**Plug-in control card for a wafer mask aligner**

**Who needs it and why**
- Builders and service engineers of mask aligners. The card runs one cycle of contact, exposure and return.

**What it must do**
- Read seven contacts: start, stop, guard chain, wafer in contact, mirror house forward, mirror house home, vacuum mode.
- Read three decimal thumbwheels (12 lines), for 0.1 to 99.9 s of exposure.
- Work four relays (40 mA each), three lamps (20 mA each) and the shutter coil (100 mA), all at 5 V.
- Close the shutter when the guard chain opens, even if the logic has failed.
- Time exposures within 5% at 20 °C without adjustment, drifting at most 2% from 10 to 50 °C.

**What it fits**
- 3U rack to IEC 60297: cards 100 mm high and 160 mm deep, guide slots 2 mm wide, card edges clear for 2.5 mm.
- The rack's 31-way DIN 41617 socket, which takes pins. Plugging in or pulling out takes up to 80 N.
- Neighbouring cards leave 10 mm above the board and 2 mm below it.
- The rack supplies 5 V. This card and everything it drives may draw 0.5 A.

**Use and surroundings**
- Still air at 10 to 50 °C, in a clean room. The card must not shed fibres or flux.
- It is fitted by hand with the power off, behind a rack door. It needs no controls of its own.
- Service swaps the card whole and repairs it at a bench with a soldering iron and no programming equipment.

**Volume, cost and maker**
- 200 a year, spares included.
- Middle-priced: reliability counts for more than the last saving.
- The maker is a small electronics workshop. It loads boards by hand and has one wave-soldering machine, but no reflow oven.

## Design

**Thirty-one pins, and what they must carry**

I count the lines first, because the socket is fixed. Seven contacts, twelve thumbwheel lines, four relays, three lamps and the shutter make 27. That leaves four pins, which become two for 5 V and two for its return. The plug is full. A later function would need a different connector, and I accept that.

The current budget comes next. The relays take 4 × 40 = 160 mA, the shutter 100 mA and the lamps 3 × 20 = 60 mA, together 320 mA. Out of 500 mA that leaves 180 mA for the card itself. I choose low-power logic and estimate 80 mA, so the total is 0.4 A, or 2 W at 5 V. Only about 0.6 W of that stays on the card: 0.4 W in the logic and some 0.2 W in the output drivers. Its two faces have 0.032 m² between them, so at 5 W/m²K the mean rise is 0.6 / (0.032 × 5) = 3.8 K. It needs no heat sink or fan.

**Logic that a bench can repair**

A microcontroller would do this sequence in one chip, but a repair would then need a programmer and the right file. The brief rules that out. I use ordinary logic in twelve dual in-line chips. A multiplexer picks the signal that each step awaits, and the step is taken once that signal has been steady for 0.6 s. Three decade counters load the thumbwheels and count down at 10 Hz, which gives the 0.1 s steps.

A crystal would make the time base far more accurate than 5%, but it needs a divider chain to reach 10 Hz, which means more chips. A resistor-capacitor oscillator with a 1% C0G capacitor and metal film resistors should hold about 4% untrimmed and drift under 1%. Those are estimates, to be measured on the first cards.

The four relays and three lamps fill a seven-way driver array. The shutter could not share that array in any case, because all its channels return through one common pin. The shutter gets its own transistor, a ZTX450 rated at 1 A for a 100 mA coil, and its emitter returns through the guard chain. When the chain opens, the coil current is broken even if the logic is stuck or the transistor has shorted. A short from the coil's track straight to ground would defeat this, so that track needs care in the layout.

**A board for 2 mm slots**

The outline is 160 × 100 mm. At 1.6 mm thick the board has 0.4 mm of play in the slot. A 2.4 mm board would not enter. A 0.8 mm board would have 1.2 mm of play and an eighth of the bending stiffness, so the pins would wander as they approach the socket.

The material is FR4, which takes plated holes well. Two copper layers are enough: ground runs round the top face and the supply along the middle of the underside. The board is drilled, plated, etched and routed to outline, which needs no hard tooling at 200 a year. The routed edges are brushed so that they shed no glass.

Surface-mount parts would shrink the circuit, but the card size is fixed and the workshop has no reflow oven. Everything is therefore through-hole. The chips stand in two rows of six, centred 26 mm to one side of the centre line and 30 mm to the other. Within a row they are at least 18 mm apart, centre to centre, which leaves room for the small parts between them. All notches face the centre line, so a chip put in backwards stands out in its row.

The 10 mm of headroom decides the larger capacitors. A common 5 × 11 mm aluminium electrolytic would be too tall standing up. A tantalum bead of 4.7 µF tops out at 7.0 mm, and its 16 V rating is three times the rail. There are four of these. Resistors and diodes lie flat.

Lead holes are 0.8 mm for 0.5 mm leads, easy to fill by hand. The transistor's legs leave its case at 1.27 mm pitch. With 0.9 mm holes that would leave only 0.37 mm between holes for two solder rings and a gap. I splay the legs to 1.9 mm, which leaves 1.0 mm, and the splay also holds the case 1.5 mm off the board.

**Getting 80 N through the plug**

The plug is a catalogue part, bought complete: a body in flame-retardant, glass-filled PBT with gold-plated brass pins, 16 in the lower row and 15 in the upper. A mould for 200 a year would make no sense. The tails are 0.7 mm thick and may stray 0.2 mm each way, so their holes are 1.1 mm.

Solder alone could hold the plug, but then every tipping push during insertion would work the joints. Screws would take that load, with their nuts on top because an M2.5 nut alone would fill the 2 mm of room below, but they can work loose. I use two tubular brass rivets of 2.5 mm, 85 mm apart, whose rolled ends stand only 0.6 mm below the board. Each grips 4.4 mm of ear and 1.6 mm of board. An 8 mm rivet leaves 2 mm to roll over.

Pushing in: the upper pins bear on the body through their shoulders, and the load reaches the board through the rivets and the lower tails. If the two rivets took it all, their walls would see 80 / (2 × 2.07 mm²) = 19 MPa in shear. If the sixteen lower tails took it all, each would carry 5 N at 1.5 mm above the board. Held at both ends, a tail sees 5 × 1.5 / 2 = 3.75 N·mm on a section modulus of 0.0337 mm³, or 111 MPa. Hard brass bears that.

Pulling out is worse, because the shoulders do not hold in that direction. If the pins slide freely in the body, each upper pin hangs on its own tail with 80 / 31 = 2.6 N at 5.3 mm. Depending on how firmly the bore guides the pin, the tail sees roughly 200 to 400 MPa, and the upper figure is about where hard brass yields. I rely on the plug maker's grip on the pins, and a pull test must confirm it. Before release the maker must also state that grip, at least 2.6 N a pin; failing that, the plug must be changed for one whose pins are locked both ways.

The technician also needs something to pull by. The bare free end would have to be gripped with only 10 mm of room above it and 2 mm below, and the cropped leads underneath can cut a hand that grips hard or slips. A strap of 0.25 mm polyester film, 30 mm wide, is therefore folded double into a loop for a finger. It reaches 40 mm past the board, out from between the neighbours, and has no fibres to shed. Both its ends lie on the last 8 mm of the board, clear of every part, under two more 2.5 mm rivets, these 4 mm long. At 80 N each rivet bears with 40 N on 2 × 0.25 × 2.5 = 1.25 mm² of film, or 32 MPa, about a third of the film's yield strength. The tracks keep clear of these rivets, which could otherwise join the ground to the supply. The pull test is made through the strap, so it tries both.

A rigid handle would need a fixed depth behind the door. The strap folds aside instead, across the ends of the neighbouring cards, and the few millimetres that this takes have to be checked in the rack.

**Order of assembly**

The plug's 31 tails go into the bare, tested board, and the strap is laid on its free end. All four rivets are then set, before anything else is loaded, so that riveting shakes no parts out and strains no joints. The diodes, resistors, chips, capacitors and transistor follow by hand. One pass over the wave solders everything. The pins and the front 1 mm of the plug body overhang the board's edge, so they are masked from the solder. A mask alone would not save the strap, whose film melts at about the temperature of the wave. The strap is therefore turned back over the board, between the two rows of chips, and taped down, and a strip of bare laminate is taped under its rivets to keep the wave off them. The first cards must show that the film comes through sound. The leads are cropped to 1.1 mm, the flux is washed off, and each card runs a full cycle and every fault on a test rack.

**Against the brief**

- Rack fit: met. The board is 160 × 100 × 1.6 mm for 2 mm slots. The room for the folded strap behind the door is to be checked.
- Clear edges: met by the modelled parts, against 2.5 mm. The plug's ends are 4.7 mm from the card edges and the nearest beads about 5 mm. The outermost resistors are centred 11.5 mm in. The tracks aren't in the model yet; the ground round the top face must be laid out at least 2.5 mm in.
- Room above and below: met. The plug body is tallest at 8.5 mm, and the leads project 1.1 mm.
- Socket: pin size, count and pitch follow DIN 41617. The rows are 3.8 mm apart and the pins stand 7.5 mm proud of the body; both are to be tried in the rack's socket before ordering.
- 80 N: met by calculation when plugging in; pulling out isn't shown until the pins' grip is known, and is to be tested.
- Supply current: 0.4 A estimated against 0.5 A, to be measured.
- Contacts, outputs and 0.1 to 99.9 s setting: provided for in the circuit. The sequence is to be tested on hardware.
- Exposure accuracy and drift: to be tested.
- Guard chain: the coil's return passes through it; to be tested with the logic deliberately stuck.
- 10 to 50 °C: the card adds only about 4 K on average; to be tested at both ends.
- Cleanliness: edges brushed and flux washed off; shedding is to be tested.
- Bench repair: met for every part but the plug and the strap, whose rivets must be drilled out before either can be changed. That takes more than a soldering iron, so it stays open: either the buyer agrees to drilling and riveting at the bench, or screws must replace the rivets. Every part is through-hole and none is programmed. The chips are soldered without sockets, so changing one takes longer, but there are no socket contacts to fail.
- Cost: not costed.

One trade-off remains. Only the friction of the socket's springs holds the card, with no latch.

design.py (build123d, millimetres) builds the pieces and their assembly, and ends with product, the parts list, where each made piece names the folder of its shop programs. Its other words: joins: how the copies of a body hold; order: each copy with the way it comes from, and how far; set: formed after fitting; part_of: the larger machine; yearly: how many are made in a year; spec: the ratings, loads, sizes and flows of such a product.

FILE: design.py
"""Mask aligner control card: a 3U Eurocard with a right-angle 31-way pin plug."""
from build123d import *


# Board: IEC 60297 3U card for 2 mm guide slots; x runs from the plug's edge, y from the centre line
BOARD_L, BOARD_W, BOARD_T = 160, 100, 1.6
LEAD_OUT = 1.1  # cropped leads under the board
BOARD_TOP = LEAD_OUT + BOARD_T
TAIL_HOLE, LEAD_HOLE, LEG_HOLE = 1.1, 0.8, 0.9  # the bent tails may stray 0.2 each way

# Plug: DIN 41617, 31-way, right-angle, bought complete. Its moulded body:
PLUG_L = 90.6
PLUG_FACE = -1  # the mating face overhangs the board's edge
BAR_L, BAR_T, BAR_H = 79, 6, 8.5
EAR_W, EAR_H = 8.7, 4
SEAT_H = 4.4  # raised seat under each rivet's head
BORE_MOUTH = 1.2  # where each tail leaves the back face
FIX_X, FIX_PITCH, FIX_HOLE = 3, 85, 2.6
FIXINGS = [(FIX_X, side * FIX_PITCH / 2) for side in (-1, 1)]

# Its contacts: DIN 41617 pins, odd numbers in the lower row and even ones in the upper
PINS, PIN_STEP = 31, 2.5
PIN_D, PIN_OUT, TAIL_D = 1, 7.5, 0.7
POINT_D, POINT_L = 0.5, 1
PIN_IN = 5  # from the mating face to the shoulder
PIN_TIP, SHOULDER = PLUG_FACE - PIN_OUT, PLUG_FACE + PIN_IN
PIN_Y = [(n - (PINS - 1) / 2) * PIN_STEP for n in range(PINS)]
LOWER_Y, UPPER_Y = PIN_Y[0::2], PIN_Y[1::2]
LOWER_Z, LOWER_TAIL, LOWER_BEND = 1.5, 6.5, 1.1  # height over the board, x of the tail, bend radius
UPPER_Z, UPPER_TAIL, UPPER_BEND = 5.3, 9, 1.8
BORES = [(y, LOWER_Z) for y in LOWER_Y] + [(y, UPPER_Z) for y in UPPER_Y]

# Tubular rivet: DIN 7340 A 2.5 x 0.3
RIVET_D, RIVET_WALL = 2.5, 0.3
RIVET_HEAD_D, RIVET_HEAD_H = 4, 0.4
RIVET_ROLL_D, RIVET_ROLL_H = 3.7, 0.6  # rolled over under the board
RIVET_GRIP = SEAT_H + BOARD_T

# Pull strap at the free end: film folded double into a loop, with both ends under two shorter rivets
STRAP_W, STRAP_T = 30, 0.25
STRAP_IN, STRAP_OUT = 8, 40  # on the board and beyond its edge
STRAP_OPEN = 6  # height of the loop as drawn; it opens for a finger and folds behind the door
STRAP_FIXINGS = [(BOARD_L - STRAP_IN / 2, y) for y in (-10, 10)]
STRAP_GRIP = 2 * STRAP_T + BOARD_T

# Resin-dipped capacitors, put in by hand
LEAD_D, LEAD_PITCH, STAND_OFF = 0.5, 2.5, 0.5
BEAD_FOOT_D, BEAD_HEAD_D, BEAD_H = 3.2, 3.9, 6.5
DISC_D, DISC_T = 6, 2.2

# Transistor in the slim E-line case, put in by hand
CASE_W, CASE_T, CASE_H, CASE_R = 4.6, 2.3, 4, 1.1
LEG_W, LEG_PITCH, LEG_H = 0.45, 1.27, 1.5
LEG_SPREAD = 1.9  # pitch of the holes: the splayed outer legs hold the case off the board

# Parts on the board: x and y of the middle, and the turn; the chips' notches face the centre line
NEAR_ROW, FAR_ROW = -26, 30
PLACES = {
    **{f"U{n}": (x, NEAR_ROW, 0) for n, x in enumerate((22, 40, 73, 93, 123, 141), 1)},
    **{f"U{n}": (x, FAR_ROW, 180) for n, x in enumerate((25, 47, 70, 93, 116, 136), 7)},
    "Q1": (51, -28.5, 90),
    "R1": (31, -19.5, 270), "R2": (51, -37.5, 270), "R3": (56.5, -37.5, 270), "R4": (56, -24, 270),
    "R5": (110, -24.5, 270), "R6": (107, -38.5, 270), "R7": (132.5, -28.5, 270), "R8": (33.5, 27.5, 90),
    "R9": (59, 38.5, 90), "R10": (62, 24, 270), "R11": (79, 26.5, 270), "R12": (146, 38.5, 90), "R13": (149.5, 24.5, 90),
    "R14": (82, 32, 270), "R15": (84.5, 32, 270), "D1": (102, -26, 270), "D2": (56, 36, 90),
    "C1": (27, 43, 0), "C2": (62.5, -23.5, 270), "C3": (109.5, -15.5, 90), "C4": (118.5, 43, 0),
    "C5": (31.5, -33.5, 270), "C6": (59, -28.5, 270), "C7": (107, -29.5, 90), "C8": (134.5, -37, 270),
    "C9": (37, 32.5, 90), "C10": (62, 32.5, 90), "C11": (78.5, 35.5, 90), "C12": (103, 21.5, 90),
    "C13": (104, 35, 90), "C14": (146.5, 30, 90),
    "D3": (73, -9.5, 270), "C15": (138.5, 42.5, 0),
}
BEADS, DISCS = ["C1", "C2", "C3", "C4"], ["C5"]

FROM_LEFT = (Align.MIN, Align.CENTER)


def place(reference, z=BOARD_TOP):
    x, y, turn = PLACES[reference]
    return Location((x, y, z), turn)


def make_board():
    with BuildPart() as board:
        with BuildSketch():
            Rectangle(BOARD_L, BOARD_W, align=FROM_LEFT)
        extrude(amount=BOARD_T)
        with Locations(FIXINGS + STRAP_FIXINGS):
            Hole(FIX_HOLE / 2)
        with Locations([(LOWER_TAIL, y) for y in LOWER_Y], [(UPPER_TAIL, y) for y in UPPER_Y]):
            Hole(TAIL_HOLE / 2)
        with Locations([place(reference, 0) for reference in BEADS + DISCS]), GridLocations(LEAD_PITCH, 0, 2, 1):
            Hole(LEAD_HOLE / 2)
        with Locations(place("Q1", 0)), GridLocations(LEG_SPREAD, 0, 3, 1):
            Hole(LEG_HOLE / 2)
    return board.part


def make_plug_body():
    """Origin: the middle of the mating face's lower edge."""
    with BuildPart() as body:
        with BuildSketch():  # ears
            Rectangle(EAR_W, PLUG_L, align=FROM_LEFT)
            Rectangle(EAR_W, BAR_L, align=FROM_LEFT, mode=Mode.SUBTRACT)
        extrude(amount=EAR_H)
        with BuildSketch():  # rivet seats
            Rectangle(BAR_T, PLUG_L, align=FROM_LEFT)
        extrude(amount=SEAT_H)
        with BuildSketch():  # bar
            Rectangle(BAR_T, BAR_L, align=FROM_LEFT)
        extrude(amount=BAR_H)
        with Locations([(x - PLUG_FACE, y) for x, y in FIXINGS]):
            Hole(FIX_HOLE / 2)
        with Locations(Plane.YZ.offset(BAR_T)), Locations(BORES):
            CounterSinkHole(TAIL_D / 2, BORE_MOUTH / 2, counter_sink_angle=90)
        with BuildSketch(Plane.YZ), Locations(BORES):
            Circle(PIN_D / 2)
        extrude(amount=PIN_IN, mode=Mode.SUBTRACT)
    return body.part


def contact(height, tail_x, bend):
    """A pointed pin whose tail turns down through the board. Origin: on the pin's axis, over the board's edge."""
    with BuildPart() as pin:
        with BuildSketch():
            Polygon((SHOULDER, 0), (SHOULDER, PIN_D / 2), (PIN_TIP + POINT_L, PIN_D / 2), (PIN_TIP, POINT_D / 2), (PIN_TIP, 0), align=None)
        revolve(axis=Axis.X)
        with BuildLine(Plane.XZ):
            FilletPolyline((SHOULDER, 0), (tail_x, 0), (tail_x, -height - BOARD_TOP), radius=bend)
        with BuildSketch(Plane.YZ.offset(SHOULDER)):
            Circle(TAIL_D / 2)
        sweep()
    return pin.part


def make_lower_contact():
    return contact(LOWER_Z, LOWER_TAIL, LOWER_BEND)


def make_upper_contact():
    return contact(UPPER_Z, UPPER_TAIL, UPPER_BEND)


def tubular_rivet(grip):
    """As set. Origin: under the head."""
    with BuildPart() as rivet:
        with BuildSketch():
            Circle(RIVET_HEAD_D / 2)
        extrude(amount=RIVET_HEAD_H)
        with BuildSketch():
            Circle(RIVET_D / 2)
        extrude(amount=-grip)
        with BuildSketch(Plane.XY.offset(-grip)):
            Circle(RIVET_ROLL_D / 2)
        extrude(amount=-RIVET_ROLL_H)
        Hole(RIVET_D / 2 - RIVET_WALL)
        rims = rivet.edges().filter_by(GeomType.CIRCLE).group_by(Axis.Z)
        fillet(rims[0] + rims[-1], RIVET_WALL)
    return rivet.part


def make_rivet():
    return tubular_rivet(RIVET_GRIP)


def make_strap_rivet():
    return tubular_rivet(STRAP_GRIP)


def make_strap():
    """Origin: on the board, at the middle of its free edge."""
    with BuildPart() as strap:
        with BuildSketch(Plane.XZ):
            Polygon((-STRAP_IN, 0), (STRAP_OUT, 0), (STRAP_OUT, STRAP_OPEN), (0, 2 * STRAP_T), (-STRAP_IN, 2 * STRAP_T), align=None)
            Polygon((0, STRAP_T), (STRAP_OUT - STRAP_T, STRAP_T), (STRAP_OUT - STRAP_T, STRAP_OPEN - STRAP_T), align=None, mode=Mode.SUBTRACT)
        extrude(amount=STRAP_W / 2, both=True)
        with Locations([(x - BOARD_L, y) for x, y in STRAP_FIXINGS]):
            Hole(FIX_HOLE / 2)
    return strap.part


def make_tantalum_capacitor():
    """Origin: on the board, between the leads."""
    foot, head = STAND_OFF + BEAD_FOOT_D / 2, STAND_OFF + BEAD_H - BEAD_HEAD_D / 2
    with BuildPart() as bead:
        with BuildSketch(Plane.YZ):
            with BuildLine():
                flank = Line((BEAD_FOOT_D / 2, foot), (BEAD_HEAD_D / 2, head))
                crown = TangentArc(flank @ 1, (0, STAND_OFF + BEAD_H), tangent=flank % 1)
                heel = TangentArc(flank @ 0, (0, STAND_OFF), tangent=-(flank % 0))
                Line(crown @ 1, heel @ 1)
            make_face()
        revolve(axis=Axis.Z)
        with BuildSketch(Plane.XY.offset(-BOARD_TOP)), GridLocations(LEAD_PITCH, 0, 2, 1):
            Circle(LEAD_D / 2)
        extrude(amount=BOARD_TOP + foot)
    return bead.part


def make_disc_capacitor():
    """Origin: on the board, between the leads."""
    middle = STAND_OFF + DISC_D / 2
    with BuildPart() as disc:
        with BuildSketch(Plane.XY.offset(middle)):
            Ellipse(DISC_D / 2, DISC_T / 2)
            split(bisect_by=Plane.YZ)
        revolve(axis=Axis((0, 0, middle), (0, 1, 0)))
        with BuildSketch(Plane.XY.offset(-BOARD_TOP)), GridLocations(LEAD_PITCH, 0, 2, 1):
            Circle(LEAD_D / 2)
        extrude(amount=BOARD_TOP + middle)
    return disc.part


def make_transistor():
    """Origin: on the board, at the middle leg. The flat face looks to -y; emitter, base and collector run along +x."""
    with BuildPart() as transistor:
        with BuildSketch(Plane.XY.offset(LEG_H)) as case:
            Rectangle(CASE_W, CASE_T)
            fillet(case.vertices().group_by(Axis.Y)[-1], CASE_R)
        extrude(amount=CASE_H)
        with BuildSketch(Plane.XY.offset(-BOARD_TOP)), GridLocations(LEG_SPREAD, 0, 3, 1):
            Rectangle(LEG_W, LEG_W)
        extrude(amount=BOARD_TOP)
        for side in (-1, 0, 1):
            for pitch, z in ((LEG_SPREAD, 0), (LEG_PITCH, LEG_H)):
                with BuildSketch(Plane.XY.offset(z)), Locations((side * pitch, 0)):
                    Rectangle(LEG_W, LEG_W)
            loft()
    return transistor.part


if __name__ == "__main__":
    lower, upper, rivet, bead = make_lower_contact(), make_upper_contact(), make_rivet(), make_tantalum_capacitor()
    strap_rivet = make_strap_rivet()
    assembly = Compound(children=[
        Location((0, 0, LEAD_OUT)) * make_board(),  # Board-1
        Location((PLUG_FACE, 0, BOARD_TOP)) * make_plug_body(),  # Plug body-1
        *[Location((0, y, BOARD_TOP + LOWER_Z)) * lower for y in LOWER_Y],  # Lower contact
        *[Location((0, y, BOARD_TOP + UPPER_Z)) * upper for y in UPPER_Y],  # Upper contact
        *[Location((x, y, BOARD_TOP + SEAT_H)) * rivet for x, y in FIXINGS],  # Rivet
        Location((BOARD_L, 0, BOARD_TOP)) * make_strap(),  # Strap-1
        *[Location((x, y, BOARD_TOP + 2 * STRAP_T)) * strap_rivet for x, y in STRAP_FIXINGS],  # Strap rivet
        *[place(reference) * bead for reference in BEADS],  # Tantalum capacitor
        place(DISCS[0]) * make_disc_capacitor(),  # Disc capacitor-1
        place("Q1") * make_transistor(),  # Transistor-1
    ])

LOWERS = [f"Lower contact-{n + 1}" for n in range(len(LOWER_Y))]
UPPERS = [f"Upper contact-{n + 1}" for n in range(len(UPPER_Y))]
UPRIGHTS = [f"Tantalum capacitor-{n + 1}" for n in range(len(BEADS))] + ["Disc capacitor-1", "Transistor-1"]
RIVETS = ["Rivet-1", "Rivet-2", "Strap rivet-1", "Strap rivet-2"]
PLUG = "pin plug DIN 41617, 31-way, right-angle solder tails, gold-plated, 2 A"

product = {
    "name": "Mask aligner control card",
    "yearly": 200,
    "part_of": "mask aligner",
    "pieces": {
        "Board": {"folder": "board", "material": "FR4", "finish": "#74886c plastic"},
        "Plug body": {"bought": PLUG, "material": "PBT-GF30 V0", "finish": "#b8a382 plastic"},
        "Lower contact": {"bought": PLUG, "material": "brass C260", "finish": "gold"},
        "Upper contact": {"bought": PLUG, "material": "brass C260", "finish": "gold"},
        "Rivet": {"bought": "tubular rivet DIN 7340 A 2.5 x 0.3 x 8", "material": "brass C260", "finish": "nickel", "set": True},
        "Strap": {"folder": "strap", "material": "PET", "finish": "#e0a030 plastic"},
        "Strap rivet": {"bought": "tubular rivet DIN 7340 A 2.5 x 0.3 x 4", "material": "brass C260", "finish": "nickel", "set": True},
        # Epoxy is only the coat or case of these three, whose leads are tinned metal
        "Tantalum capacitor": {"bought": "tantalum bead capacitor 4.7 uF 16 V", "material": "epoxy", "finish": "#1d6a80 plastic", "grams": 0.25},
        "Disc capacitor": {"bought": "ceramic disc capacitor 100 nF 50 V", "material": "epoxy", "finish": "#1f78c0 plastic", "grams": 0.2},
        "Transistor": {"bought": "NPN transistor ZTX450, E-line, 45 V 1 A", "material": "epoxy", "finish": "black plastic", "grams": 0.16},
    },
    "joins": [
        *[[name, "Board-1", "solder"] for name in LOWERS + UPPERS + UPRIGHTS],
        *[[name, "Board-1", "stake"] for name in RIVETS],  # each clamps an ear of the plug, or the strap, to the board
    ],
    "order": [
        {"put": ["Board-1"]},  # riveted bare: its chips and small parts go in with the uprights
        {"put": ["Plug body-1", *LOWERS, *UPPERS], "from": [0, 0, 1], "travel": 15},
        {"put": ["Strap-1"], "from": [0, 0, 1], "travel": 15},
        {"put": RIVETS, "from": [0, 0, 1], "travel": 15},
        {"put": UPRIGHTS, "from": [0, 0, 1], "travel": 15},  # then all is soldered in one wave
    ],
    "spec": {
        "size": [BOARD_L + STRAP_OUT - PIN_TIP, BOARD_W, BOARD_TOP + BAR_H],
        "mates": [["Plug body-1", "DIN 41617 plug, 31-way", [PLUG_FACE, 0, BOARD_TOP + (LOWER_Z + UPPER_Z) / 2], [-1, 0, 0]],
                  ["Board-1", "Eurocard 3U"]],
        "loads": [{"on": "Plug body-1", "newtons": 80, "way": [way, 0, 0]} for way in (1, -1)] + [{"on": "Strap-1", "newtons": 80, "way": [1, 0, 0]}],
        "volts": 5, "watts": 2, "range_c": [10, 50], "grams": 72,  # most of the watts go to the machine's coils and lamps
    },
}
